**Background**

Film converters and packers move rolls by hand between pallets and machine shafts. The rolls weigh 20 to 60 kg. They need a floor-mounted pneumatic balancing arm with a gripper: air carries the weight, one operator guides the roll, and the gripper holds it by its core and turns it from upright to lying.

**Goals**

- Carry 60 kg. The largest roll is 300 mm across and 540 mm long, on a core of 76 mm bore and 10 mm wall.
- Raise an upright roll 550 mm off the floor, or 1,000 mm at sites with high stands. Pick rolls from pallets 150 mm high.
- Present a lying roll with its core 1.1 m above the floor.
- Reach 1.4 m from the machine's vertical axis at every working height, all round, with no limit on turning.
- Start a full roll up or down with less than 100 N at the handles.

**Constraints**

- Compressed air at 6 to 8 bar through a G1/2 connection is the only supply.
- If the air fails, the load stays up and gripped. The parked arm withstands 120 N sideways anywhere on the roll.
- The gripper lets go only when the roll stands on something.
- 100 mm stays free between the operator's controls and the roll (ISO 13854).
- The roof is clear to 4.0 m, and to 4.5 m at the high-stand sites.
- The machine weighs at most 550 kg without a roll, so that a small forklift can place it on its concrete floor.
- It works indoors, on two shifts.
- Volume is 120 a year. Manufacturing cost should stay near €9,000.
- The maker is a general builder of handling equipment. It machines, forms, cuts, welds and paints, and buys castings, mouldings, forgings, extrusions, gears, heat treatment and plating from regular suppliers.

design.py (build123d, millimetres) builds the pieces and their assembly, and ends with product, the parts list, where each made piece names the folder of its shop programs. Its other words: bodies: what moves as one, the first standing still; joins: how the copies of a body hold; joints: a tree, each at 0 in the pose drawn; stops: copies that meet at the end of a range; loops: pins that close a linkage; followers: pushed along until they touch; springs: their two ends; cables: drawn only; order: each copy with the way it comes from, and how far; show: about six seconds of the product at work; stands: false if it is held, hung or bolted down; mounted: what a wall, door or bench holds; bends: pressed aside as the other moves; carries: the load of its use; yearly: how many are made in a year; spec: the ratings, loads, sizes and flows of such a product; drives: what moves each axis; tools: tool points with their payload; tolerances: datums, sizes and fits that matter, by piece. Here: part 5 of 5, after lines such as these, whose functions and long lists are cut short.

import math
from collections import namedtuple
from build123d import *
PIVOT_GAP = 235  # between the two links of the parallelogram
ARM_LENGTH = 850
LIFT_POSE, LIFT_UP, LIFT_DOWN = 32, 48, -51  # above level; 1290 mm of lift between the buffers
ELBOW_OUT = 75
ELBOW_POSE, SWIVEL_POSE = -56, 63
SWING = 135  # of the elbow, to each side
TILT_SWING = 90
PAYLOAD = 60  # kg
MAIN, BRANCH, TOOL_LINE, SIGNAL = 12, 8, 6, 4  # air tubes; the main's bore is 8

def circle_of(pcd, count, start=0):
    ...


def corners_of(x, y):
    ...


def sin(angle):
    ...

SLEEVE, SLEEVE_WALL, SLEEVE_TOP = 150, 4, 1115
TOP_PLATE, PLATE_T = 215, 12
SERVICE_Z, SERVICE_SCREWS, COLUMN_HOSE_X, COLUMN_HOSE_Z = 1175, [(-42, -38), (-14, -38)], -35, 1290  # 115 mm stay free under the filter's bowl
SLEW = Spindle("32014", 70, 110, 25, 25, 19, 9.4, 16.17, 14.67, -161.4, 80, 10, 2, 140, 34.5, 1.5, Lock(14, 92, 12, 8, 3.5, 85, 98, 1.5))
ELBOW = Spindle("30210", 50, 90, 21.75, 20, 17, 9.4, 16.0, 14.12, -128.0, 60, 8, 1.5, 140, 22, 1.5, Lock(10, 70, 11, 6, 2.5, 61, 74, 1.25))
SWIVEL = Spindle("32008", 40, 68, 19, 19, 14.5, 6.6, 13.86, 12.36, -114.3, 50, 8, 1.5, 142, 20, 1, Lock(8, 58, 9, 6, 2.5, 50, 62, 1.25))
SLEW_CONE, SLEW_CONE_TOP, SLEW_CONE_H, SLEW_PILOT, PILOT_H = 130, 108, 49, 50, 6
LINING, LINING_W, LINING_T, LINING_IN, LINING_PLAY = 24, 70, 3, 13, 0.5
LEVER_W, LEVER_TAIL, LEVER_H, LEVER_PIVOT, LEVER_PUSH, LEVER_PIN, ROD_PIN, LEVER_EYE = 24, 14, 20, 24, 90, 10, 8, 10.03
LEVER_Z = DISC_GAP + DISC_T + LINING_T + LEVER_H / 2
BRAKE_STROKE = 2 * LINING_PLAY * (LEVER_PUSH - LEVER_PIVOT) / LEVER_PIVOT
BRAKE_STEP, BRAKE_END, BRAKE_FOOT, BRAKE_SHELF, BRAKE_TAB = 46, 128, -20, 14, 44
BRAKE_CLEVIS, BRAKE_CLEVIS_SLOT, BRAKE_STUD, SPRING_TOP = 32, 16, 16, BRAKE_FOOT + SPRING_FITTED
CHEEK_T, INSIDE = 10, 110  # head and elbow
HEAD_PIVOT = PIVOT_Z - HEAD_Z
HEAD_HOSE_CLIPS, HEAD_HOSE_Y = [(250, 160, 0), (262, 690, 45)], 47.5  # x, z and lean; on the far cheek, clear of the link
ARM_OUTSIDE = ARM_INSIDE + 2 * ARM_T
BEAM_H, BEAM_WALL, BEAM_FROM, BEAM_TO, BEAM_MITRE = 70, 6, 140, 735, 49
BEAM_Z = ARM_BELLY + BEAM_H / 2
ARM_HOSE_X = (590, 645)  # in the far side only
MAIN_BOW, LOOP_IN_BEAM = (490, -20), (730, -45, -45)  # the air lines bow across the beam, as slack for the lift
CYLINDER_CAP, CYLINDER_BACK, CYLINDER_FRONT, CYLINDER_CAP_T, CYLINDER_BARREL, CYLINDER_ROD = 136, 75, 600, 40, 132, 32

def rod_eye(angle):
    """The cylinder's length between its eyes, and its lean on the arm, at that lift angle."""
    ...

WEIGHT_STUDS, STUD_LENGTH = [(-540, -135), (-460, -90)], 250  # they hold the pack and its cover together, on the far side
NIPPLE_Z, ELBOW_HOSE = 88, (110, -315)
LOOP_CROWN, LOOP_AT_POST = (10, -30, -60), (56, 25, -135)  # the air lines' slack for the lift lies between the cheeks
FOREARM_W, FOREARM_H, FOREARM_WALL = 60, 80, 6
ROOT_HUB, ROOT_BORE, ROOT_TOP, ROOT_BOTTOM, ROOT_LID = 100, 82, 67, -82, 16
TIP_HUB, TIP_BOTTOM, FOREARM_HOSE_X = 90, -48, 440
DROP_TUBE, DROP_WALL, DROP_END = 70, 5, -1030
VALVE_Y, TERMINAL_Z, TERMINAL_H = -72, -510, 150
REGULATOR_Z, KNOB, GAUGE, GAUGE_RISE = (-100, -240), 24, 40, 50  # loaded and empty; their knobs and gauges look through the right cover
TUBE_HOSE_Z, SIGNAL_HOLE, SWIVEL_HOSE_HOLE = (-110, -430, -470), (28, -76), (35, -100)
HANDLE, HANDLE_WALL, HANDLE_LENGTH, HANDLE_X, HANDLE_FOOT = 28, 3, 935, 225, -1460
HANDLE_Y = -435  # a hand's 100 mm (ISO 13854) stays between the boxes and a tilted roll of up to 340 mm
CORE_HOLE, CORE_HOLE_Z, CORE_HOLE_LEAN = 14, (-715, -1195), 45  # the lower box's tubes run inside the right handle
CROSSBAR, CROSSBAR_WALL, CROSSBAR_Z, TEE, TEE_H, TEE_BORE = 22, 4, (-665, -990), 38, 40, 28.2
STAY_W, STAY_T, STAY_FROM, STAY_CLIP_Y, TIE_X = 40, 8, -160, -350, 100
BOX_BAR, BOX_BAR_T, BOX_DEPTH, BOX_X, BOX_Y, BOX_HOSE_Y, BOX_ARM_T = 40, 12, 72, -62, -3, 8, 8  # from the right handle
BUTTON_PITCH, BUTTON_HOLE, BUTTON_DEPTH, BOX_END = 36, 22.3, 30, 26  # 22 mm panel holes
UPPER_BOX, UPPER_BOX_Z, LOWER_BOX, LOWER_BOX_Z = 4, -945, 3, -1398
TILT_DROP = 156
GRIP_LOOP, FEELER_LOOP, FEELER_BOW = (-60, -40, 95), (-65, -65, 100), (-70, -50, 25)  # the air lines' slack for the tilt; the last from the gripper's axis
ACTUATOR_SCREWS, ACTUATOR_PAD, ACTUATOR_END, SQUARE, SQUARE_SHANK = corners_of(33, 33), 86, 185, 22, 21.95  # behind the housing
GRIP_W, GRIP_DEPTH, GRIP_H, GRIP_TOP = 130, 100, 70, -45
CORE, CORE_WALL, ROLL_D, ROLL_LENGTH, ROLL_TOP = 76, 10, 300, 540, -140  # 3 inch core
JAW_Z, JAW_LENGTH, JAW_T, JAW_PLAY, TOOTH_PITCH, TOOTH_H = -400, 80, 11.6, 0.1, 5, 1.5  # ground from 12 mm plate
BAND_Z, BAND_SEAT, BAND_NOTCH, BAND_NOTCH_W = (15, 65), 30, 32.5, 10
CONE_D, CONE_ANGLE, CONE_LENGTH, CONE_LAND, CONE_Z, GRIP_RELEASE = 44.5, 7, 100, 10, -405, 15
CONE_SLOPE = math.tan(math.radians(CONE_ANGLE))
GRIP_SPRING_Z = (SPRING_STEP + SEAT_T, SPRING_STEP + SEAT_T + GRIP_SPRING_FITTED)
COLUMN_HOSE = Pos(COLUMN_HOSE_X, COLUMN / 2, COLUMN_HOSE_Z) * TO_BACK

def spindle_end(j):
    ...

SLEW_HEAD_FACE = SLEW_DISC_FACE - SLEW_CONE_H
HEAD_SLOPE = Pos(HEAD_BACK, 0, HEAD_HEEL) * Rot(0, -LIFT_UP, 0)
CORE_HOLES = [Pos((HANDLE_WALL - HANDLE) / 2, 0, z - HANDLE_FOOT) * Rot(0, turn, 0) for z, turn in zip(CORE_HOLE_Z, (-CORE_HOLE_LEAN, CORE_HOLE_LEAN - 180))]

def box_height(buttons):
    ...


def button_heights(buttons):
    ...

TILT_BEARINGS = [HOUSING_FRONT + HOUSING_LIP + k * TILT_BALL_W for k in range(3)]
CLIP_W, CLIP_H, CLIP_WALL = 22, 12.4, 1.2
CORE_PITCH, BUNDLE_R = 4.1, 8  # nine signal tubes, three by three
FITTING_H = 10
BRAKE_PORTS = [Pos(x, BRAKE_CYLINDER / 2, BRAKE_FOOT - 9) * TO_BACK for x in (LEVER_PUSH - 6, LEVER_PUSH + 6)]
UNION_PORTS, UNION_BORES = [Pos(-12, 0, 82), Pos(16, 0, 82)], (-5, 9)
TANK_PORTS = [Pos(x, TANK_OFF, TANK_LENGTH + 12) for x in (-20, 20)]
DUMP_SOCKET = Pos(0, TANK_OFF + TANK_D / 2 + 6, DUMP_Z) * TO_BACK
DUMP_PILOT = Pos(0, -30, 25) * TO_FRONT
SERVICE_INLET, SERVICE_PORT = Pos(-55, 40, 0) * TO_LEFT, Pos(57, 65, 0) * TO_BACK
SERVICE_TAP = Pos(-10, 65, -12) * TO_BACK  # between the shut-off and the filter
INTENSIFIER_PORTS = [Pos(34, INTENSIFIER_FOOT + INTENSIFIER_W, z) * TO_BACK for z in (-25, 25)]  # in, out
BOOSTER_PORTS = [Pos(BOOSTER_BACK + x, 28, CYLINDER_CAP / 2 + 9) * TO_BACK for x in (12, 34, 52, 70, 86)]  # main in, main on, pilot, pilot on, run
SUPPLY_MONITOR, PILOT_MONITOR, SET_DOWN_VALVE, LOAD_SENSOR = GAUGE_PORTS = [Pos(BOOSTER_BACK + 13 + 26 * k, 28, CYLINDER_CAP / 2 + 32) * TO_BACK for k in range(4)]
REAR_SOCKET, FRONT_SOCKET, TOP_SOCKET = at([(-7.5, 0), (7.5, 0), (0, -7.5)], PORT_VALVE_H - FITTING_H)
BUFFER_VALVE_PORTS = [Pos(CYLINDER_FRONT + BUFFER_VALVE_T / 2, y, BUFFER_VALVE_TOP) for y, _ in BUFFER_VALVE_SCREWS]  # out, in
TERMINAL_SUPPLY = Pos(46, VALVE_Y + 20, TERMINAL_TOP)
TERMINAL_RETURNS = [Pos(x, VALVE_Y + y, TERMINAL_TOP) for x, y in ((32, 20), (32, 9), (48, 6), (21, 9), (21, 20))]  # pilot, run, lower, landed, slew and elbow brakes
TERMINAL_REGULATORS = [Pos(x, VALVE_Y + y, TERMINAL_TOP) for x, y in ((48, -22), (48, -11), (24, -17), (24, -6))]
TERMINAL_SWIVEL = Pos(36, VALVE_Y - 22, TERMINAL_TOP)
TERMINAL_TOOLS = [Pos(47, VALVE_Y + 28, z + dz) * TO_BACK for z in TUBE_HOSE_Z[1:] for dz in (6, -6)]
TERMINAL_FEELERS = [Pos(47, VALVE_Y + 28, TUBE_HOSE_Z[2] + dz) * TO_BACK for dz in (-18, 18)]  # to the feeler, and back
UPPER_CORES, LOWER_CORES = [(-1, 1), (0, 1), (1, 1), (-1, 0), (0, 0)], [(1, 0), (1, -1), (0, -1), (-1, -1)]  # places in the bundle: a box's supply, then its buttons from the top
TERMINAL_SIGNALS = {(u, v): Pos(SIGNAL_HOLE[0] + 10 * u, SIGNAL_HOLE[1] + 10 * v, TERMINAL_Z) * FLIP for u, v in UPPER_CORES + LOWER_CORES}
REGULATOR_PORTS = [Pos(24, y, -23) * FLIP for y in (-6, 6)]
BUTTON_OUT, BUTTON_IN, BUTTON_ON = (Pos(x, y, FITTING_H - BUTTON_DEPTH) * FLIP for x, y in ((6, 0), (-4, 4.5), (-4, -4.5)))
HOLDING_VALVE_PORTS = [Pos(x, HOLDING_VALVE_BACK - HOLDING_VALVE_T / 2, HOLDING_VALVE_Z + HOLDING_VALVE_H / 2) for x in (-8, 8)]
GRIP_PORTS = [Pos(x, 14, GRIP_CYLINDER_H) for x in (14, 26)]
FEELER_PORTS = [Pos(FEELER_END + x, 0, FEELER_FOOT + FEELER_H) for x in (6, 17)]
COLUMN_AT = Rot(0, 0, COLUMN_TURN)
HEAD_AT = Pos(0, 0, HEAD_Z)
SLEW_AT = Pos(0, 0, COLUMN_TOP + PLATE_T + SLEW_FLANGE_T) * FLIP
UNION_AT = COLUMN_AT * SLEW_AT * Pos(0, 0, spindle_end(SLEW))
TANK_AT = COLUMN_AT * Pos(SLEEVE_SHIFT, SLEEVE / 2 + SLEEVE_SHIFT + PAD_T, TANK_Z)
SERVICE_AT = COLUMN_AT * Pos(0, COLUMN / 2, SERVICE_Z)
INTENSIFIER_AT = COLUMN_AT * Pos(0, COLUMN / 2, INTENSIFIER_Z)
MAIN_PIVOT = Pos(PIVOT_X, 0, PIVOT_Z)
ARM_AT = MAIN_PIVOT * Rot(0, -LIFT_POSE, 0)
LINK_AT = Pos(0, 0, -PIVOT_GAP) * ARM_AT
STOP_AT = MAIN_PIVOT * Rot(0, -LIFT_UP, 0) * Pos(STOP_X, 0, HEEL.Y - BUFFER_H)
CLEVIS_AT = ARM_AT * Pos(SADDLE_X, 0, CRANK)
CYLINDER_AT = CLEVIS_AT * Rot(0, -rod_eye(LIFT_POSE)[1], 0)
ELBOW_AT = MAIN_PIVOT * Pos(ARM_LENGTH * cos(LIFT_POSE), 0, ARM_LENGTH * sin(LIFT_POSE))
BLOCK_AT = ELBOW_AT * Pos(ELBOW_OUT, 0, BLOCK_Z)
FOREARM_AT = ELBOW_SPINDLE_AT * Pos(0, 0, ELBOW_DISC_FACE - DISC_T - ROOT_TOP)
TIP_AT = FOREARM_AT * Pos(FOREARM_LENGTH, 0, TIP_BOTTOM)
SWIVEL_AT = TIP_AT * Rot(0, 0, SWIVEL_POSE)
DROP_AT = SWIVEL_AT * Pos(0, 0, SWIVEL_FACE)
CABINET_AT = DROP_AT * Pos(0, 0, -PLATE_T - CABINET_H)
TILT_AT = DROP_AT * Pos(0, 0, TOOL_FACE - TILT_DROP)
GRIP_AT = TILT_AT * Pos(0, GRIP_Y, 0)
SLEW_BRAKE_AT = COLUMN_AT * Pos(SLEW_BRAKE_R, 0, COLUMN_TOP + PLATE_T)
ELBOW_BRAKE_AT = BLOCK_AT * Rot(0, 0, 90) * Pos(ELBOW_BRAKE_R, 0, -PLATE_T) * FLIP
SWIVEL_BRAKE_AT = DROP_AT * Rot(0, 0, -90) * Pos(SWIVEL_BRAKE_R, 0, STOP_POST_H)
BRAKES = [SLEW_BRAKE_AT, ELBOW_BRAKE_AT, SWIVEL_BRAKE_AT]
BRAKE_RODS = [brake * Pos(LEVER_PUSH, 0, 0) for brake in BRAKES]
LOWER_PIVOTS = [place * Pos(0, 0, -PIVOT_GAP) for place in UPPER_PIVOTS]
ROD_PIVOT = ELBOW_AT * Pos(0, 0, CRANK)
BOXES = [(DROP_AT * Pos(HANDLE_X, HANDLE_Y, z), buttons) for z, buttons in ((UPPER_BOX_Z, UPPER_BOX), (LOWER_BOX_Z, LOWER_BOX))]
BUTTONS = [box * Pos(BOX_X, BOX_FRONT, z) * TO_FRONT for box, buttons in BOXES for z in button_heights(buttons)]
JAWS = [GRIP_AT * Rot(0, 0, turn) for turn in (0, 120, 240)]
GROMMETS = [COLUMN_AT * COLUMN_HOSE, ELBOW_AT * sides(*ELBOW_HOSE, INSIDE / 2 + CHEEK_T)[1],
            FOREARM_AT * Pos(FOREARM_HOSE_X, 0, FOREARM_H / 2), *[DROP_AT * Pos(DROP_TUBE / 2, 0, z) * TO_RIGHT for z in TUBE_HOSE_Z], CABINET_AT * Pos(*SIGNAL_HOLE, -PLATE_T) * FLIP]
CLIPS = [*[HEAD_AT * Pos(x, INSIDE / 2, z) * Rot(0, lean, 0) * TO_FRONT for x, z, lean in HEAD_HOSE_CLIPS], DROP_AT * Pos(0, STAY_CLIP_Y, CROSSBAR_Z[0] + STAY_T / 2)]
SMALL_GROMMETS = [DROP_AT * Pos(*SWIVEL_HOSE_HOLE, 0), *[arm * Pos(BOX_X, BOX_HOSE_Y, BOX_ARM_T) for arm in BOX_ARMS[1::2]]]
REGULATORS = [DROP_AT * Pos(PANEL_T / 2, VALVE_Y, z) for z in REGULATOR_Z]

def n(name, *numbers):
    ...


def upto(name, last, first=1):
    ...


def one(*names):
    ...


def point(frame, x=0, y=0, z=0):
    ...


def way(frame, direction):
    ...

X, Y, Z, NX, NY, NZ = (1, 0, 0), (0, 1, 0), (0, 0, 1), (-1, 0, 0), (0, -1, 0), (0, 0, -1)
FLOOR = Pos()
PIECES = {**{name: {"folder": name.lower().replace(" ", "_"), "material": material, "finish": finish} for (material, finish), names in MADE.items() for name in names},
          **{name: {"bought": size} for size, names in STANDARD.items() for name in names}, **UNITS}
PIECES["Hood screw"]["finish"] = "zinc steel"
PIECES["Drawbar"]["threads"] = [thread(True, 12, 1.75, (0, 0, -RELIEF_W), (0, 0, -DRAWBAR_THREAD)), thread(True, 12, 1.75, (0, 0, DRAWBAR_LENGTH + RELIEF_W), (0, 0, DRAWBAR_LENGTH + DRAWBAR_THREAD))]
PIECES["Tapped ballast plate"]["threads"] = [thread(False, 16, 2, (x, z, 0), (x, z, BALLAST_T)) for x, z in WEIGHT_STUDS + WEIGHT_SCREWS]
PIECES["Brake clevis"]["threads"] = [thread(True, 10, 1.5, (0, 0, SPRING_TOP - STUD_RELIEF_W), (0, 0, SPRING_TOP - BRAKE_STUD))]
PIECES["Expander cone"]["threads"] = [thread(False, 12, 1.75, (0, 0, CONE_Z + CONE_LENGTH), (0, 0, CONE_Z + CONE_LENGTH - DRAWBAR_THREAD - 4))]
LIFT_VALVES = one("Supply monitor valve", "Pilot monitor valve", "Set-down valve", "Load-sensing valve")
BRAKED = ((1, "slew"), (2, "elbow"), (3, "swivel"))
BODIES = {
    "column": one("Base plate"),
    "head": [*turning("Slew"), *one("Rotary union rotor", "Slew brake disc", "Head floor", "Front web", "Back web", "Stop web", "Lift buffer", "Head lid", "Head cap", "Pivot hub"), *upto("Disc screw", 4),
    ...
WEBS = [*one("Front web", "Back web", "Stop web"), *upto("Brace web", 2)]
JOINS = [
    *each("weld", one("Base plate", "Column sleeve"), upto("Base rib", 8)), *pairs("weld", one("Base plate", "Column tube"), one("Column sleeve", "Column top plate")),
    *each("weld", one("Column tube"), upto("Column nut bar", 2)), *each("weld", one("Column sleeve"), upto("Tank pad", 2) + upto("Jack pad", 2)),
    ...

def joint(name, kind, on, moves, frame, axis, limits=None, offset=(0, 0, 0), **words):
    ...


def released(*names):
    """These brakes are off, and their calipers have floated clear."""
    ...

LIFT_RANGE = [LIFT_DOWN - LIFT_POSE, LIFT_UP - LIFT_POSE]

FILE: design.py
STROKE_RANGE = [rod_eye(angle)[0] - rod_eye(LIFT_POSE)[0] for angle in (LIFT_DOWN, LIFT_UP)]
ELBOW_RANGE = [-SWING - ELBOW_POSE, SWING - ELBOW_POSE]
SWIVEL_RANGE = [90 - SWING - SWIVEL_POSE, 90 + SWING - SWIVEL_POSE]
BRAKE_ON = (("slew", "column", SLEW_BRAKE_AT), ("elbow", "elbow", ELBOW_BRAKE_AT), ("swivel", "drop arm", SWIVEL_BRAKE_AT))
JOINTS = [
    joint("slew", "hinge", "column", "head", HEAD_AT, Z, after=released("slew")),
    joint("lift", "hinge", "head", "arm", MAIN_PIVOT, NY, LIFT_RANGE),  # an upright roll has 610 mm of it with the column at its lowest, and 1110 at its highest, where the bare tool reaches both buffers
    joint("link pivot", "hinge", "head", "link", LOWER_PIVOTS[0], NY),
    joint("level", "hinge", "arm", "elbow", ELBOW_AT, NY),
    joint("cylinder swing", "hinge", "arm", "barrel", CLEVIS_AT, NY),
    joint("stroke", "slide", "barrel", "rod", CYLINDER_AT, X, STROKE_RANGE, (CYLINDER_FRONT, 0, 0)),
    joint("elbow", "hinge", "elbow", "forearm", BLOCK_AT, Z, ELBOW_RANGE, after=released("elbow")),
    joint("swivel", "hinge", "forearm", "drop arm", TIP_AT, Z, SWIVEL_RANGE, after=released("swivel")),
    joint("tilt", "hinge", "drop arm", "gripper", TILT_AT, NY, [0, TILT_SWING], (0, TILT_BEARINGS[1], 0)),  # ends on the stops inside the actuator
    joint("grip", "slide", "gripper", "cone", GRIP_AT, Z, [-GRIP_RELEASE, 0], (0, 0, GRIP_TOP)),  # the core ends it at 0; with no core the rod runs on 10 mm, and the jaws to 78.5 across
    *[joint(f"jaw {k}", "slide", "gripper", f"jaw {k}", jaw, X, [-GRIP_RELEASE * CONE_SLOPE, 0], (BAND_SEAT, 0, JAW_Z + JAW_LENGTH / 2)) for k, jaw in enumerate(JAWS, 1)],
    # A brake's range runs from the cylinder's end to where the linings grip; the rod has 2.25 mm more for their wear
    *[joint(f"{name} caliper", "slide", on, f"{name} caliper", frame, Z, [-LINING_PLAY, 0], after={f"{name} brake": -BRAKE_STROKE}, holds_by=[f"Brake lining-{2 * k + 1}", f"{name.title()} brake disc-1"])
      for k, (name, on, frame) in enumerate(BRAKE_ON)],
    *[joint(f"{name} brake", "slide", f"{name} caliper", f"{name} brake rod", frame, Z, [-BRAKE_STROKE, 0], (LEVER_PUSH, 0, BRAKE_FOOT)) for name, _, frame in BRAKE_ON],
    *[joint(f"{name} brake lever", "hinge", f"{name} caliper", f"{name} brake lever", frame, NY, None, (LEVER_PIVOT, 0, LEVER_Z)) for name, _, frame in BRAKE_ON],
]
LOOPS = [
    {"between": ["link", "elbow"], "at": point(LOWER_PIVOTS[1]), "axis": list(NY)},
    {"between": ["rod", "elbow"], "at": point(ROD_PIVOT), "axis": list(NY)},
    *[{"between": [f"{name} brake lever", f"{name} brake rod"], "type": "slot", "at": point(frame, LEVER_PUSH, 0, LEVER_Z), "axis": way(frame, NY), "along": way(frame, X)} for name, _, frame in BRAKE_ON],
]
STOPS = [
    {"joint": "lift", "at": LIFT_RANGE[0], "between": ["Lift buffer-2", "Arm beam-1"]}, {"joint": "lift", "at": LIFT_RANGE[1], "between": ["Lift buffer-1", "Counterweight floor-1"]},
    {"joint": "elbow", "at": ELBOW_RANGE[0], "between": ["Elbow stop dog-1", "Elbow buffer-2"]}, {"joint": "elbow", "at": ELBOW_RANGE[1], "between": ["Elbow stop dog-1", "Elbow buffer-1"]},
    {"joint": "swivel", "at": SWIVEL_RANGE[0], "between": ["Swivel stop post-1", "Swivel buffer-1"]}, {"joint": "swivel", "at": SWIVEL_RANGE[1], "between": ["Swivel stop post-1", "Swivel buffer-2"]},
]


# ---------------------------------------------------------------- Order of assembly
def put(copies, direction=None, travel=40, frame=FLOOR):
    copies = [copies] if isinstance(copies, str) else copies
    return {"put": copies, **({"from": way(frame, direction), "travel": travel} if direction else {})}


def hooked(copies, *moves, frame=FLOOR):
    """Comes in round a corner; the moves run from its place outward."""
    return {"put": copies, "path": [[round(v * Vector(move).length, 3) for v in way(frame, move)] for move in moves]}


def group(name, steps, direction, travel, frame=FLOOR):
    return [{"group": name, "steps": steps}, put(f"@{name}", direction, travel, frame)]


def from_both_sides(copies, travel=40, frame=FLOOR, directions=(NY, Y)):
    return [put(copies[k::2], direction, travel, frame) for k, direction in enumerate(directions)]


def sealed_bearing(k, direction, travel=40, frame=FLOOR, name="Pivot"):
    return put([f"{name} bearing outer ring-{k}", f"{name} bearing inner ring-{k}"], direction, travel, frame)


def taper_bearings(name, frame):
    """Both cups, and the first cone behind its seal; a sleeve from the open end backs that cone while the spindle is pressed in."""
    return [put([f"{name} bearing cup-1", f"{name} bearing cone-1"], NZ, 45, frame), put(f"{name} bearing cup-2", Z, 55, frame), put(f"{name} seal-1", NZ, 20, frame)]


def adjusted(name, frame):
    return [put(f"{name} bearing cone-2", Z, 70, frame), put(f"{name} seal-2", Z, 40, frame), put(one(f"{name} seal ring"), Z, 45, frame),
            put(one(f"{name} tab washer"), Z, 25, frame), put(one(f"{name} lock nut"), Z, 25, frame)]


def pinned(copy, k, side=NY):
    ends = (2 * k - 1, 2 * k)
    return [put(copy, side, 180), *from_both_sides(n("Pin cap", *ends), 20), *from_both_sides(n("Pin cap screw", *ends), 30)]


def upper_bearings(k):
    return [sealed_bearing(2 * k, Y, name="Upper"), put(f"Inner spacer-{k}", NY, 120), sealed_bearing(2 * k - 1, NY, name="Upper")]


def lower_bearings(k):
    return [sealed_bearing(2 * k - 1, NY), sealed_bearing(2 * k, Y), *from_both_sides(n("Bearing cap", 2 * k - 1, 2 * k), 25),
            put(upto("Bearing cap screw", 8 * k - 4, 8 * k - 7), NY, 30), put(upto("Bearing cap screw", 8 * k, 8 * k - 3), Y, 30)]


def brake(k, name):
    """Built on the bench, and slid over its disc with air on."""
    frame = BRAKES[k - 1]
    lever = group(f"lever {k}", [put(f"Brake lever-{k}"), put(f"Brake lining-{2 * k}", NZ, 10, frame)], Z, 30, frame)
    return [*group(f"brake {k}", [put(f"Brake body-{k}"), put(f"Brake lining-{2 * k - 1}", Z, 40, frame), put([f"{name} brake cylinder-1", f"Brake cylinder rod-{k}"], NZ, 60, frame),
                                  put(upto("Brake cylinder screw", 4 * k, 4 * k - 3), NZ, 70, frame), put(f"Brake spring-{k}", Z, 60, frame), put(f"Brake clevis-{k}", Z, 25, frame),
                                  *lever, put(f"Lever pin-{k}", NY, 80, frame), put(f"Brake rod pin-{k}", NY, 40, frame)], X, 70, frame),
            put(n("Brake guide screw", 2 * k - 1, 2 * k), NZ, 32, frame)]


def crossbar(k, direction, travel):
    return group(f"crossbar {k}", [put(f"Crossbar-{k}"), *from_both_sides(n("Handle tee", 2 * k - 1, 2 * k), 25, DROP_AT, (NX, X)), put(f"Handle stay-{k}", Y, 20, DROP_AT)], direction, travel, DROP_AT)


def button_box(k, name, buttons, nuts, travel):
    cover = group(f"{name} cover", [put(one(f"{name} button box cover")), put(buttons, NY, 40, DROP_AT), put(nuts, Y, 35, DROP_AT)], NY, 30, DROP_AT)
    return group(f"{name} box", [put(one(f"{name} button box back")), *from_both_sides(n("Button box arm", 2 * k - 1, 2 * k), 20, DROP_AT, (NZ, Z)),
                                 put(n("Box arm screw", 4 * k - 3, 4 * k - 2), NZ, 20), put(n("Box arm screw", 4 * k - 1, 4 * k), Z, 20), *cover,
                                 *from_both_sides(upto("Box cover screw", 4 * k, 4 * k - 3), 9, DROP_AT, (NX, X))], NZ, travel)


ORDER = [  # between these steps each weldment is coated before its bearings go in, and the air lines are drawn in before their covers go on
    put("Base plate-1"), put("Column sleeve-1", Z), put(upto("Base rib", 8), Z, 230), put(upto("Tank pad", 2), Y, 20, COLUMN_AT), *from_both_sides(upto("Jack pad", 2), 20, COLUMN_AT, (Y, X)),
    put(upto("Floor anchor", 8), Z, 50),
    *group("upper column", [
        put("Column tube-1"), put(upto("Column nut bar", 2), NZ, SLEEVE_TOP), put("Union fork-1", Z, 220), put(upto("Fork screw", 2), NY, 20, COLUMN_AT), put("Column top plate-1", Z)], Z, SLEEVE_TOP),
    *from_both_sides(upto("Sleeve screw", 4), 25, COLUMN_AT, (NY, NX)), put(n("Jack screw", 1, 2), Y, 20, COLUMN_AT), put(n("Jack screw", 3, 4), X, 20, COLUMN_AT),
    *group("slew cartridge", [
        put("Slew housing-1"), *taper_bearings("Slew", SLEW_AT),
        *group("slew spindle", [put("Slew spindle-1"), put("Slew brake disc-1", NZ, 200), put(upto("Disc screw", 4), NZ, 25)], Z, 180),
        *adjusted("Slew", SLEW_AT), put(one("Rotary union rotor", "Rotary union stator"), NZ, 25)], Z, 280),
    put(upto("Slew housing screw", 8), Z, 60), *brake(1, "Slew"),
    *group("head", [put("Head floor-1"), put("Head cheek-2", Y), *[put(web, NY, 20) for web in WEBS], put("Head cheek-1", NY), put("Lift buffer-1", Z, 20, STOP_AT), put("Pivot hub-1", Z, 90), *upper_bearings(1),
                    hooked(["Hose clip-1"], (0, -25, 0), (0, 0, -100), (90, 0, 0)), hooked(["Hose clip-2"], (0, -25, 0), (70, 0, 0))], Z, 20),
    put(upto("Head screw", 8), Z, 50),
    *group("link", [put("Link tube-1"), put(upto("Link boss", 2), NY, 100), *from_both_sides(upto("Trim weight", 2)), put("Link buffer pad-1", Z, 20, LINK_AT), put("Lift buffer-2", Z, 20, LINK_AT)], X, 400, LINK_AT),
    *lower_bearings(1), *pinned("Link pin-1", 3),
    *group("arm", [put("Arm saddle-1"), put("Far arm plate-1", Y), put("Near arm plate-1", NY), put(upto("Arm boss", 2), Y, 10), put("Arm beam-1", NZ, 90, ARM_AT), *from_both_sides(upto("Arm plate screw", 8), 20)], Z, 200, ARM_AT),
    *pinned("Pivot pin-1", 1, Y),
    *group("elbow", [
        put("Elbow block-1"), *taper_bearings("Elbow", BLOCK_AT), *group("brake plate", [put("Elbow brake plate-1"), put(upto("Elbow stop post", 2), NZ, 20)], NZ, 40),
        put(upto("Brake plate dowel", 2), NZ, 60), put(upto("Brake plate screw", 4), NZ, 30), put(upto("Elbow buffer", 2), NZ, 30),
        put("Elbow spindle-1", NZ, 180), *adjusted("Elbow", BLOCK_AT), put("Grease nipple-1", NY, 15), put("Far elbow cheek-1", Y), put([*upto("Elbow post", 3), "Pivot hub-2"], NY), put("Near elbow cheek-1", NY),
        *from_both_sides(upto("Elbow block screw", 8)), *from_both_sides(upto("Elbow block dowel", 4)), *from_both_sides(upto("Elbow post screw", 6)), *upper_bearings(2)], X, 200),
    *pinned("Pivot pin-2", 2, Y), *lower_bearings(2), *pinned("Link pin-2", 4), put(upto("Clevis dowel", 2), Z, 20, ARM_AT),
    *group("clevis", [put("Clevis base-1"), put(upto("Clevis ear", 2), Z, 20, ARM_AT)], Z, 30, ARM_AT), put(upto("Clevis screw", 4), Z, 30, ARM_AT),
    put(one("Lift cylinder caps", "Lift cylinder barrel", "Lift cylinder rod"), Z, 120, ARM_AT), *pinned("Clevis pin-1", 6), put(upto("Rod sleeve", 2), Z, 70), *pinned("Rod pin-1", 5),
    *group("booster", [put("Booster valve-1"), put("Descent throttle-1", NX, 15, CYLINDER_AT), put(LIFT_VALVES, Y, 15)], Z, 30, CYLINDER_AT), put(upto("Booster screw", 2), Z, 25, CYLINDER_AT),
    put("Buffer valve-1", X, 30, CYLINDER_AT), put(upto("Buffer valve screw", 2), X, 35, CYLINDER_AT),
    *group("forearm", [
        put("Forearm tube-1"), put("Forearm root hub-1", NX, 30, FOREARM_AT), put("Forearm tip hub-1", X, 30, FOREARM_AT), put("Elbow stop dog-1", Z),
        *from_both_sides(upto("Swivel buffer", 2), 15, FOREARM_AT),
        *taper_bearings("Swivel", TIP_AT), put("Swivel spindle-1", NZ, 160), *adjusted("Swivel", TIP_AT), put("Elbow brake disc-1", Z)], NZ, 40),
    put(upto("Forearm screw", 6), NZ, 175), put("Hub plug-1", NZ, 25), *brake(2, "Elbow"),
    {"group": "drop arm", "steps": [
        put("Cabinet top-1"), put("Swivel stop post-1", Z, 20), put("Swivel brake plate-1", Z, 20), put("Drop tube-1", NZ), put("Valve panel-1", NY, 30, DROP_AT), *from_both_sides(upto("Cabinet post", 2), 30, DROP_AT),
        *[put(copy, NZ, 500) for copy in ("Cabinet bottom-1", "Drop collar-1", "Handle lug-1", "Drop collar-2", "Handle lug-2", "Drop collar-3")],
        put("Lower drop tube-1", NZ, 140), put("Tool flange-1", NZ)]},
    hooked(["@drop arm"], (0, 0, -PILOT_H - 2), (0, -160, 0), frame=DROP_AT), put(upto("Drop arm screw", 4), Z, 40),
    put("Swivel brake disc-1", Z, 20), put(upto("Swivel disc screw", 8), Z, 20), *brake(3, "Swivel"),
    *[put(f"Hose grommet-{k}", Z, 12, place) for k, place in enumerate(GROMMETS, 1)], put(upto("Beam grommet", 2), Y, 22),
    put(["Valve terminal-1", *upto("Precision regulator", 2)], X, 80, DROP_AT), put(upto("Valve screw", 6), X, 55, DROP_AT),
    *from_both_sides(one("Left cabinet cover", "Right cabinet cover"), 80, DROP_AT, (NX, X)), put(upto("Cabinet screw", 6), NY, 15, DROP_AT), put(upto("Cabinet screw", 12, 7), Y, 15, DROP_AT),
    put("Cabinet hood-1", NY, 110, DROP_AT), put(upto("Hood screw", 2), NY, 15, DROP_AT), *from_both_sides(n("Hood screw", 3, 4), 15, DROP_AT, (NX, X)),
    *group("handles", [
        put("Right handle-1"), *crossbar(1, Z, 180), *button_box(1, "Upper", [*upto("Push button valve", 2), *one("Lock button valve", "Stop button valve")], upto("Button nut", 4), 720), *crossbar(2, NZ, 520),
        *button_box(2, "Lower", [*n("Push button valve", 3, 4), "Stop button valve-2"], upto("Button nut", 7, 5), 210), put("Handle-1", Z, 520),
        *from_both_sides(upto("Tee set screw", 4), 10, DROP_AT, (NX, X)), put(upto("Box set screw", 4), X, 10, DROP_AT), *from_both_sides(upto("Handle plug", 4), 20, DROP_AT, (NZ, Z))], NY, 100, DROP_AT),
    put(upto("Stay screw", 4), Z, 25), put("Hose clip-3", Z, 20), {"put": one("Cable tie"), "in_place": "tied"},
    put("Yoke bar-1", NZ, 20), hooked(n("Tool flange screw", 2, 3), (0, 0, 40), (120, 0, 0), frame=DROP_AT), hooked(n("Tool flange screw", 1, 4), (0, 0, 40), (-120, 0, 0), frame=DROP_AT),
    *group("tilt unit", [
        put("Tilt housing-1"), *[sealed_bearing(k, Y, 60, TILT_AT, "Tilt") for k in (1, 2)], put("Tilt shaft-1", NY, 90, TILT_AT), put("Tilt circlip-1", Y, 35, TILT_AT),
        put(one("Tilt actuator body", "Tilt actuator shaft"), Y, 40, TILT_AT), put(upto("Actuator screw", 4), NY, 60, TILT_AT),
        put("Tilt reducing valve-1", Y, 20, TILT_AT), put("Tilt holding valve-1", Y, 20, TILT_AT), put(upto("Holding valve screw", 2), Y, 55, TILT_AT),
        *group("yoke", [put("Yoke sole-1"), put(upto("Yoke leg", 2), Z)], NZ, 220), put(upto("Sole screw", 4), NZ, 35),
        put("Tilt plate-1", NY, 20, TILT_AT), put(upto("Tilt plate screw", 6), NY, 25, TILT_AT)], NZ, 40),
    put(n("Yoke leg screw", 1, 2), NX, 35, TILT_AT), put(n("Yoke leg screw", 3, 4), X, 35, TILT_AT),
    *group("gripper", [
        put("Gripper block-1"), put(upto("Gripper dowel", 2), Y, 20, TILT_AT),
        *group("puller", [put(one("Grip cylinder", "Grip cylinder rod")), put("Drawbar-1", NZ, 25)], Z, 300), put(upto("Grip cylinder screw", 4), Z, 110),
        # The cone's thread draws the spring in by 12 mm, and with the rod right in the flange's screws by 8 more
        *[put(copy, NZ, 180) for copy in ("Spring seat-2", "Grip spring-1", "Spring seat-1")], put("Expander cone-1", NZ, 25),
        *group("mandrel", [put("Mandrel-1"), put("Mandrel flange-1", Z, 20), put(upto("Mandrel screw", 6), Z, 30), put("Mandrel plug-1", NZ, 15),
                           put("Roll feeler valve-1", Z, 30), put(upto("Feeler screw", 2), Z, 35)], NZ, 345),
        put(upto("Mandrel flange screw", 4), NZ), *[put(f"Jaw-{k}", X, 25, jaw) for k, jaw in enumerate(JAWS, 1)],
        {"put": upto("Return ring", 2), "in_place": "opened"}], NY, 30, TILT_AT),
    put(upto("Gripper block screw", 4), NY, 100, TILT_AT),
    put("Head lid-1", Z, 20, HEAD_SLOPE), put(upto("Lid screw", 4), Z, 15, HEAD_SLOPE), put("Head cap-1", X, 20), put(upto("Head cap screw", 2), X, 20),
    *group("counterweight", [
        put("Counterweight side-1"), put("Tapped ballast plate-1", Y), put("Counterweight top-1", Z, 300, ARM_AT), put("Counterweight floor-1", NZ, 60, ARM_AT), put(upto("Counterweight stud", 2), Y, 220),
        *[put(plate, Y, STUD_LENGTH) for plate in ("Notched ballast plate-1", *upto("Ballast plate", 6), *n("Notched ballast plate", 2, 3))],
        put("Counterweight cover-1", Y, 60), put(upto("Counterweight washer", 2), Y, 50), put(upto("Counterweight nut", 2), Y, 50)], NX, 290, ARM_AT),
    put(upto("Counterweight sleeve", 2), Y, 190), put(upto("Counterweight screw", 2), Y, 220),
    put("Air tank-1", Y, 30, COLUMN_AT), put(upto("Tank screw", 4), Y, 150, COLUMN_AT), put("Dump valve-1", Y, 20, COLUMN_AT),
    put("Air service unit-1", Y, 30, COLUMN_AT), put(upto("Service unit screw", 2), Y, 90, COLUMN_AT),
    put("Pressure intensifier-1", Y, 30, COLUMN_AT), put(upto("Intensifier screw", 4), Y, 15, COLUMN_AT),
    *[put(f"Small grommet-{k}", Z, 12, place) for k, place in enumerate(SMALL_GROMMETS, 1)], put("Column hatch-1", Y, 20, COLUMN_AT), put(upto("Hatch screw", 4), Y, 15, COLUMN_AT),
    put("Roll-1", NZ, 320),
]


# ---------------------------------------------------------------- Air lines
def via(body, frame, spot, direction):
    return [body, point(frame, *spot), way(frame, direction)]


def out_of(body, port):
    return via(body, port, (0, 0, FITTING_H - 4), Z)


def into(body, port):
    return via(body, port, (0, 0, FITTING_H - 4), NZ)


def backwards(points):
    return [[body, spot, [-v for v in direction]] for body, spot, direction in points[::-1]]


def line(d, through, finish="black plastic"):
    return {"d": d, "finish": finish, "through": through}


def up_the_head(bore, lane):
    """From the rotary union into the arm's beam, beside the link."""
    low, high = [via("head", clip, (lane, 0, INSIDE / 2 - HEAD_HOSE_Y), Y) for clip in CLIPS[:2]]
    return [via("head", UNION_AT, (bore, 0, -12), NZ), via("head", UNION_AT, (bore, 0, SLEW_HEAD_FACE - spindle_end(SLEW) - 20), NZ), via("head", HEAD_AT, (185, 40 - lane, 82 - lane), X),
            low, via("head", HEAD_AT, (226 + lane, HEAD_HOSE_Y, HEAD_PIVOT - PIVOT_GAP - 20), Z), high, via("arm", ARM_AT, (190, 45, BEAM_Z - 2 * lane), X)]


def to_booster(port, lane, x=0, z=0):
    """Out through the beam's far side: the main by the first hole, the rest by the second."""
    hole = ARM_HOSE_X[min(lane, 1)]
    return [via("arm", ARM_AT, (hole + x, ARM_OUTSIDE / 2 - 6, BEAM_Z + z), Y), via("arm", ARM_AT, (ARM_HOSE_X[0] + 8 + (0, 24, 40, 14, 52, 64)[lane], (130, 130, 130, 156, 150, 150)[lane], 55), Z), into("barrel", CYLINDER_AT * port)]


def jumper(start, end, rise):
    """A short loop between two ports that look the same way; it stands so far off the first."""
    a, b = (Vector(point(CYLINDER_AT * port)) for port in (start, end))
    crown = [(a.X + b.X) / 2, a.Y + FITTING_H + rise, (a.Z + b.Z) / 2]
    return line(SIGNAL, [out_of("barrel", CYLINDER_AT * start), via("barrel", FLOOR, crown, (b.X - a.X, 0, b.Z - a.Z)), into("barrel", CYLINDER_AT * end)])

def elbow_loop(x, y):
    """Across the beam and up under the pivot hub: a free loop, which straightens as the arm sinks."""
    return [via("arm", ARM_AT * Pos(LOOP_IN_BEAM), (0, y, x), X), via("elbow", ELBOW_AT * Pos(LOOP_CROWN), (-0.5 * y, y, x), (1, 0.5, 0)),
            via("elbow", ELBOW_AT * Pos(LOOP_AT_POST), (x, y, 0), (0.1, 0, -1))]


def to_elbow(x, y):
    """The brake line slides in the beam: what the elbow draws out, the head gives back."""
    return [via("arm", ARM_AT, (BEAM_TO - 40, 34 + y, BEAM_Z + x), (1, 0.1, 0)), via("elbow", ELBOW_AT, (44 + x, 45 + y, -175), NZ)]


def to_cabinet(x, y):
    """Through both hollow spindles and the forearm; x and y give the line's place in the bundle."""
    return [via("elbow", BLOCK_AT, (x, y, spindle_end(ELBOW) + 15), NZ), via("forearm", FOREARM_AT, (x, y, ROOT_TOP - ROOT_LID), NZ), via("forearm", FOREARM_AT, (ROOT_HUB / 2 - 4, y, x), X),
            via("forearm", FOREARM_AT, (FOREARM_HOSE_X - 50, y, x - 10), X), via("forearm", FOREARM_AT, (FOREARM_HOSE_X - x, y, FOREARM_H / 2), Z), via("forearm", FOREARM_AT, (FOREARM_HOSE_X + 58, y, TIP_BOTTOM + spindle_end(SWIVEL) + 55 + x), X),
            via("drop arm", SWIVEL_AT, (x, y, spindle_end(SWIVEL) - 10), NZ), via("drop arm", DROP_AT, (x, y, -40), NZ), via("drop arm", DROP_AT, (DROP_TUBE / 2 - 3, y, TUBE_HOSE_Z[0] + x + 1), (1, 0, -0.4)),
            via("drop arm", DROP_AT, (54 + x, y - 25, REGULATOR_Z[1]), (0, -0.1, -1))]


def booster_to_terminal(d, port, lane, end, x, y):
    return line(d, [*backwards(to_booster(port, lane, y, x)), *elbow_loop(x, y), *to_cabinet(x, y), into("drop arm", DROP_AT * end)])


def to_tool(port, hole, x, y):
    """Down the drop tube; hole is its (y, z) in the tube's wall."""
    return [out_of("drop arm", DROP_AT * port), via("drop arm", DROP_AT, (DROP_TUBE / 2 - 3, *hole), (-1, 0.5, 0)), via("drop arm", DROP_AT, (x, y, hole[1] - 70), NZ),
            via("drop arm", TILT_AT, (x, y, TILT_DROP - 12), NZ)]


def along_the_stay(u, v):
    """A button's tube from the terminal to the tie on the upper crossbar."""
    a, b, z = CORE_PITCH * u, CORE_PITCH * v, CROSSBAR_Z[0]
    return [out_of("drop arm", DROP_AT * TERMINAL_SIGNALS[u, v]), via("drop arm", CABINET_AT, (SIGNAL_HOLE[0] + a, SIGNAL_HOLE[1] + b, 4 - PLATE_T), NZ),
            via("drop arm", DROP_AT, (14 + a, STAY_FROM - 10, z + 35 - b), (-0.1, -1, -0.2)), via("drop arm", CLIPS[2], (a, 0, CLIP_WALL + CLIP_H / 2 - b), NY),
            via("drop arm", DROP_AT, (24 + 0.7 * a, HANDLE_Y + 32 + 0.7 * a, z + 12 - b), (1, -1, 0)), via("drop arm", DROP_AT, (TIE_X, HANDLE_Y + CROSSBAR / 2 + BUNDLE_R - 1.5 + a, z - b), X)]


def down_the_handle(x, y):
    handle = DROP_AT * Pos(HANDLE_X, HANDLE_Y, HANDLE_FOOT)
    top, foot = [handle * hole for hole in CORE_HOLES]
    return [via("drop arm", handle, (-62 + x, 16 + y, CORE_HOLE_Z[0] - HANDLE_FOOT + 30 + x), (1, -0.3, -0.5)), via("drop arm", top, (x, y, 0), NZ), *[via("drop arm", handle, (x, y, z - HANDLE_FOOT), NZ) for z in (CORE_HOLE_Z[0] - 35, CORE_HOLE_Z[1] + 35)], via("drop arm", foot, (-x, y, 0), Z)]


def in_box(k, core):
    """Core 0 feeds a box's top valve; the others come from its valves, from the top down."""
    (box, count), (x, y) = BOXES[k], circle_of(7.2, 5, 216)[core]
    place = count - max(core, 1)
    button, lanes = BUTTONS[k * UPPER_BOX + place], [box_height(count) + BOX_ARM_T / 2] + [button_heights(count)[place] + 20] * (core > 1)
    return [*[via("drop arm", box, (BOX_X + x, BOX_HOSE_Y + y, z), NZ) for z in lanes], into("drop arm", button * (BUTTON_OUT if core else BUTTON_IN))]


BLUE = "#2f6fc0 plastic"
TOOL_HOLES = [(0, z + dz) for z in TUBE_HOSE_Z[1:] for dz in (4, -4)]
AIR_LINES = [
    # The main
    line(MAIN, [out_of("column", SERVICE_AT * SERVICE_PORT), *[via("column", SERVICE_AT, (x, 160, z), Z) for x, z in ((54, 90), (38, 215))], into("column", INTENSIFIER_AT * INTENSIFIER_PORTS[0])]),
    line(MAIN, [out_of("column", INTENSIFIER_AT * INTENSIFIER_PORTS[1]), via("column", INTENSIFIER_AT, (24, 185, -50), NZ), via("column", SERVICE_AT, (21, 135, 0), (0, -0.25, -1)), into("column", TANK_AT * TANK_PORTS[1])]),
    line(MAIN, [out_of("column", TANK_AT * TANK_PORTS[0]), via("column", SERVICE_AT, (-34, 100, 30), Z), via("column", COLUMN_AT * COLUMN_HOSE, (-3, 0, 0), NZ),
                via("column", COLUMN_AT, (-20, 0, COLUMN_HOSE_Z + 80), Z), into("column", UNION_AT * UNION_PORTS[0])]),
    line(MAIN, [*up_the_head(UNION_BORES[0], -4.5), via("arm", ARM_AT, (*MAIN_BOW, BEAM_Z), X), *to_booster(BOOSTER_PORTS[0], 0)]),
    booster_to_terminal(BRANCH, BOOSTER_PORTS[1], 1, TERMINAL_SUPPLY, -4, 0),
    # The dump valve's pilot
    line(SIGNAL, [out_of("column", SERVICE_AT * SERVICE_TAP), via("column", SERVICE_AT, (-8, 125, -65), (0, 0.3, -1)), into("column", TANK_AT * DUMP_SOCKET * DUMP_PILOT)]),
    # The lift's pilot, run, lower and landed lines
    *[booster_to_terminal(SIGNAL, port, 2 + k, TERMINAL_RETURNS[k], *place)
      for k, (port, place) in enumerate(((BOOSTER_PORTS[2], (4, 2.2)), (SUPPLY_MONITOR * REAR_SOCKET, (4, -2.2)), (SET_DOWN_VALVE * FRONT_SOCKET, (1.5, 6.2)), (LOAD_SENSOR * FRONT_SOCKET, (-3, 6.3))))],
    # Run goes on through both monitors to the blocking valve, the pilot to its monitor, and lower by way of the buffer valve to the load-sensing valve
    jumper(SUPPLY_MONITOR * TOP_SOCKET, PILOT_MONITOR * TOP_SOCKET, 9), jumper(PILOT_MONITOR * REAR_SOCKET, BOOSTER_PORTS[4], 26), jumper(PILOT_MONITOR * FRONT_SOCKET, BOOSTER_PORTS[3], 15),
    *[line(SIGNAL, [out_of("barrel", CYLINDER_AT * valve * TOP_SOCKET), via("barrel", CYLINDER_AT, (CYLINDER_FRONT - 14, y, 112), X), into("barrel", CYLINDER_AT * port)])
      for valve, y, port in zip((LOAD_SENSOR, SET_DOWN_VALVE), (86, 98), BUFFER_VALVE_PORTS)],
    # The brakes' release
    line(SIGNAL, [out_of("elbow caliper", ELBOW_BRAKE_AT * BRAKE_PORTS[0]), via("elbow", ELBOW_AT, (ELBOW_OUT + 72, 135, -390), Z), via("elbow", ELBOW_AT, (ELBOW_HOSE[0], INSIDE / 2 + 5, ELBOW_HOSE[1] - 4), NY),
                  via("elbow", ELBOW_AT, (ELBOW_OUT + 14, 12, -297), (-0.6, -1, 0)), *to_cabinet(1.5, -6.2), into("drop arm", DROP_AT * TERMINAL_RETURNS[4])]),
    line(SIGNAL, [*up_the_head(UNION_BORES[1], 6), via("arm", ARM_AT, (ARM_HOSE_X[1], 30, BEAM_Z - 18), X), *to_elbow(11, 0), via("elbow", ELBOW_AT, (ELBOW_HOSE[0] - 4, INSIDE / 2 + 5, ELBOW_HOSE[1] + 4), Y),
                  via("elbow", ELBOW_AT, (ELBOW_OUT + 80, 150, -390), NZ), into("elbow caliper", ELBOW_BRAKE_AT * BRAKE_PORTS[1])]),
    line(SIGNAL, [out_of("column", UNION_AT * UNION_PORTS[1]), via("column", COLUMN_AT, (0, 10, COLUMN_HOSE_Z + 70), NZ), via("column", COLUMN_AT * COLUMN_HOSE, (7, 0, 0), Z),
                  via("column", COLUMN_AT * COLUMN_HOSE, (10, 0, 85), Z), *[via("column", INTENSIFIER_AT, (-20, 128, z), Z) for z in (-130, 130)],
                  via("column", INTENSIFIER_AT, (45, 50, 320), (0.3, -0.4, 1)), via("slew caliper", SLEW_BRAKE_AT, (20, 78, BRAKE_FOOT - 9), X), into("slew caliper", SLEW_BRAKE_AT * BRAKE_PORTS[0])]),
    line(SIGNAL, [out_of("drop arm", DROP_AT * TERMINAL_SWIVEL), *[via("drop arm", DROP_AT, (*SWIVEL_HOSE_HOLE, z), Z) for z in (REGULATOR_Z[1] - 30, 0)],
                  via("drop arm", DROP_AT, (64, -142, 78), (0, -0.3, 1)), into("swivel caliper", SWIVEL_BRAKE_AT * BRAKE_PORTS[0])]),
    # The two balance pressures
    *[line(SIGNAL, [out_of("drop arm", DROP_AT * TERMINAL_REGULATORS[side]), *[via("drop arm", DROP_AT, (44 + 7 * side, VALVE_Y - 29, REGULATOR_Z[1] + z), Z) for z in (-30, 40)],
                    into("drop arm", REGULATORS[0] * REGULATOR_PORTS[side])], BLUE) for side in (0, 1)],
    *[line(SIGNAL, [out_of("drop arm", DROP_AT * TERMINAL_REGULATORS[2 + side]), into("drop arm", REGULATORS[1] * REGULATOR_PORTS[side])], BLUE) for side in (0, 1)],
    # Tilt, grip and the feeler; the gripper's four lines bow out to the side that its top tilts to
    *[line(TOOL_LINE, [*to_tool(TERMINAL_TOOLS[k], TOOL_HOLES[k], x, 6), *[via("drop arm", TILT_AT, (x, y, 118), Y) for y in (45, ACTUATOR_END)], into("drop arm", TILT_AT * HOLDING_VALVE_PORTS[k])], BLUE)
      for k, x in enumerate((-8, 8))],
    *[line(TOOL_LINE, [*to_tool(TERMINAL_TOOLS[k + 2], TOOL_HOLES[k + 2], x, -6), via("drop arm", TILT_AT * Pos(GRIP_LOOP), (2 * x, 0, 0), (-0.6, -1, 0)),
                       into("gripper", GRIP_AT * Pos(0, 0, GRIP_TOP) * GRIP_PORTS[k])], BLUE) for k, x in enumerate((-4, 4))],
    *[line(SIGNAL, [*to_tool(TERMINAL_FEELERS[k], (y, TUBE_HOSE_Z[2]), x, -6), via("drop arm", TILT_AT * Pos(FEELER_LOOP), (x, 0, 0), (-0.3, -1, 0)),
                    via("gripper", GRIP_AT * Pos(FEELER_BOW), (x, 0, 0), NZ), into("gripper", GRIP_AT * FEELER_PORTS[k])], BLUE) for k, (x, y) in enumerate(((-17, -6), (-11, 6)))],
    # The buttons: a supply for each box, looped from valve to valve, and a signal from each valve
    *[line(SIGNAL, [*along_the_stay(*place), *in_box(0, core)], "#c9cbd2 plastic") for core, place in enumerate(UPPER_CORES)],
    *[line(SIGNAL, [*along_the_stay(*place), *down_the_handle(*corners_of(CORE_PITCH / 2, CORE_PITCH / 2)[core]), *in_box(1, core)], "#c9cbd2 plastic") for core, place in enumerate(LOWER_CORES)],
    *[line(SIGNAL, [out_of("drop arm", BUTTONS[k + 1] * BUTTON_ON), via("drop arm", BUTTONS[k], (-4, BUTTON_PITCH / 2, -BUTTON_DEPTH - 13), NY), into("drop arm", BUTTONS[k] * BUTTON_IN)], "#c9cbd2 plastic")
      for k in range(len(BUTTONS) - 1) if k != UPPER_BOX - 1],
]

SET_DOWN = math.ceil(10 * math.degrees(math.asin(sin(LIFT_POSE) - point(GRIP_AT, z=ROLL_TOP - ROLL_LENGTH)[2] / ARM_LENGTH))) / 10 - LIFT_POSE  # the roll stands on the floor

product = {
    "name": "Pneumatic balancing manipulator arm with roll gripper",
    "yearly": 120,
    "pieces": PIECES,
    "bodies": BODIES,
    "joins": JOINS,
    "joints": JOINTS,
    "loops": LOOPS,
    "stops": STOPS,
    "followers": [{"joint": f"jaw {k}", "between": [f"Jaw-{k}", "Expander cone-1"], "toward": -1} for k in (1, 2, 3)],
    # Each return ring goes right round all three jaws
    "springs": [{"copy": f"Return ring-{k}", "from": [f"jaw {k}", point(JAWS[k - 1], BAND_NOTCH, 0, JAW_Z + z)], "to": [f"jaw {k + 1}", point(JAWS[k], BAND_NOTCH, 0, JAW_Z + z)]} for k, z in enumerate(BAND_Z, 1)]
    + [{"copy": "Grip spring-1", "from": ["gripper", point(GRIP_AT, z=GRIP_SPRING_Z[0])], "to": ["cone", point(GRIP_AT, z=GRIP_SPRING_Z[1])]}]
    + [{"copy": f"Brake spring-{k}", "from": [f"{name} caliper", point(BRAKE_RODS[k - 1], z=BRAKE_FOOT)], "to": [f"{name} brake rod", point(BRAKE_RODS[k - 1], z=SPRING_TOP)]} for k, name in BRAKED],
    "bends": [[ring, jaw] for ring in upto("Return ring", 2) for jaw in upto("Jaw", 3)],
    "drives": [  # the operator's hand turns slew, elbow and swivel
        # The lift cylinder only balances, and the hand moves the load: 23740 mm2 at the tank's 8 bar on the 80 mm crank, less 5% for its seals. Its rating is for a level arm,
        # and falls with the cosine as the load's moment does; its brake is the blocking valve
        {"joint": "lift", "by": one("Lift cylinder barrel", "Lift cylinder rod"), "rated": 1440, "peak": 1520, "speed": 30, "brake": True},
        # The others are rated at 6 bar, with their peak at 8; the tilt's reducing valve lets it have no more than 6. The brakes of tilt and grip are the pilot check valves on their ports
        {"joint": "tilt", "by": one("Tilt actuator body", "Tilt actuator shaft"), "rated": 350, "peak": 350, "speed": 30, "brake": True},
        {"joint": "grip", "by": one("Grip cylinder", "Grip cylinder rod"), "rated": 2800, "peak": 3700, "speed": 30, "brake": True},
        *[{"joint": f"{name} brake", "by": [f"{name.title()} brake cylinder-1", f"Brake cylinder rod-{k}"], "rated": 1750, "peak": 2330, "speed": 10} for k, name in BRAKED],  # against 1610 N of spring
    ],
    "tools": [{"on": "Mandrel-1", "at": point(GRIP_AT, 0, 0, ROLL_TOP - ROLL_LENGTH / 2), "payload_kg": PAYLOAD}],
    # One supply: air at 6 to 8 bar at the service unit's G1/2 inlet; the loaded arm takes 490 l/min while it rises at full speed. There are no electrics.
    # Main, 12 x 8 mm: service unit, intensifier (8 bar), tank, rotary union, booster; it loses 0.3 bar at that flow. An 8 mm branch goes on to the valve terminal.
    # The supply, tapped behind the shut-off, holds the dump valve shut: lost or locked-off air empties the tank and every line, and sets the brakes.
    # Lift cylinder: fed by the booster it carries, with 4.4 bar empty and 7.1 at the rated load. No tube carries the air behind the blocking valve. Four 4 mm lines join it to the terminal:
    #   pilot: from the empty or the loaded regulator, through the selector;
    #   run: holds the blocking valve open, by way of the supply monitor (main over 7.4 bar) and the pilot monitor (pilot no more than 0.8 bar under the cylinder).
    #     So a stop, a sinking tank, or a lost main, run or pilot line shuts the cylinder in. With the valve open, the descent throttle limits sinking to 0.4 m/s;
    #   lower: opens the set-down valve, and feeds the load-sensing valve through the buffer valve, which shuts from about 53 mm above the lower buffer;
    #   landed: from the load-sensing valve, once the cylinder is under 2 bar. If lower or landed is lost, the jaws stay shut.
    # Release must be held. It swaps run for lower, and leaves the selector alone: the booster is shut off, and the cylinder bleeds through 1.3 mm. A hanging roll sinks at 0.1 m/s,
    #   and its own weight keeps the pressure up (over 6.4 bar with 60 kg, 4.8 with 20). Only when it, or the tool itself, stands on something does the pressure fall, in about 6 s on the floor and up to 12 on a high stand; landed then shifts the grip valve, which ends lower.
    # The selector latches: the feeler, fed from the grip valve's shut port, sets it to loaded, and only that valve's open port sets it back to empty.
    #   If the feeler's signal is lost while loaded (the roll slips, a tube is torn), the slip valve vents run: the cylinder is shut in, and Release still sets the roll down.
    # Brakes: air from the lock valve releases them, by one 4 mm line to the swivel, and one that is teed at the elbow and led on through the rotary union.
    # Tilt actuator and grip cylinder: the terminal's tilt and grip valves, two 6 mm lines each, which end on pilot check valves; the grip's spring holds the roll if its air leaks away.
    #   Behind the tilt's check valves and throttles the raising side is cut to 6 bar and the lowering side to 1.2, so that a level roll's 4.6 bar makes 5.8 at most on the way down.
    # Buttons: nine 4 mm tubes, each with its own port on the terminal. Above: grip, release, stop and lock; below: tilt up, tilt down and stop.
    # The lock button stays in until it is pressed again; so long the lock valve vents the brake lines.
    # Either stop button, or the loss of its tube, drops the stop valve. That vents the run, lower, brake and tilt lines, so that all five axes are held; the grip stays shut.
    "cables": AIR_LINES,
    "order": ORDER,
    "show": [
        {"move": released("slew", "elbow", "swivel"), "seconds": 0.2},
        {"move": {"lift": SET_DOWN}, "seconds": 0.9},
        {"move": {"grip": -GRIP_RELEASE}, "seconds": 0.3},
        {"move": {"grip": 0}, "seconds": 0.3},
        {"move": {"lift": 14, "slew": 60, "elbow": 100, "swivel": -80}, "seconds": 1.7},
        {"move": {"tilt": TILT_SWING, "lift": -28}, "seconds": 1.3},
        {"move": {"tilt": 0, "lift": 0, "slew": 0, "elbow": 0, "swivel": 0}, "seconds": 1.6},
        {"move": dict.fromkeys(released("slew", "elbow", "swivel"), 0), "seconds": 0.2},
    ],
    "carries": [{"on": one("Mandrel"), "newtons": round(PAYLOAD * 9.81)}],
    # The reamer goes through both pieces again, once they are screwed up
    "tolerances": {"together": [["Near elbow cheek", "Elbow block"], ["Far elbow cheek", "Elbow block"], ["Elbow brake plate", "Elbow block"], ["Clevis base", "Arm saddle"], ["Tilt plate", "Gripper block"]]},
    "stands": False,
    "mounted": one("Base plate") + upto("Floor anchor", 8),
    "spec": {
        "grams": 425000,
        "mates": [["Air service unit-1", "G1/2"]],
        "flows": [{"of": "air", "bar": 8, "in": point(SERVICE_AT * SERVICE_INLET, z=-5), "out": point(SERVICE_AT * SERVICE_PORT, z=5), "bore": 8}],  # from here the air goes on through the lines
    },
}
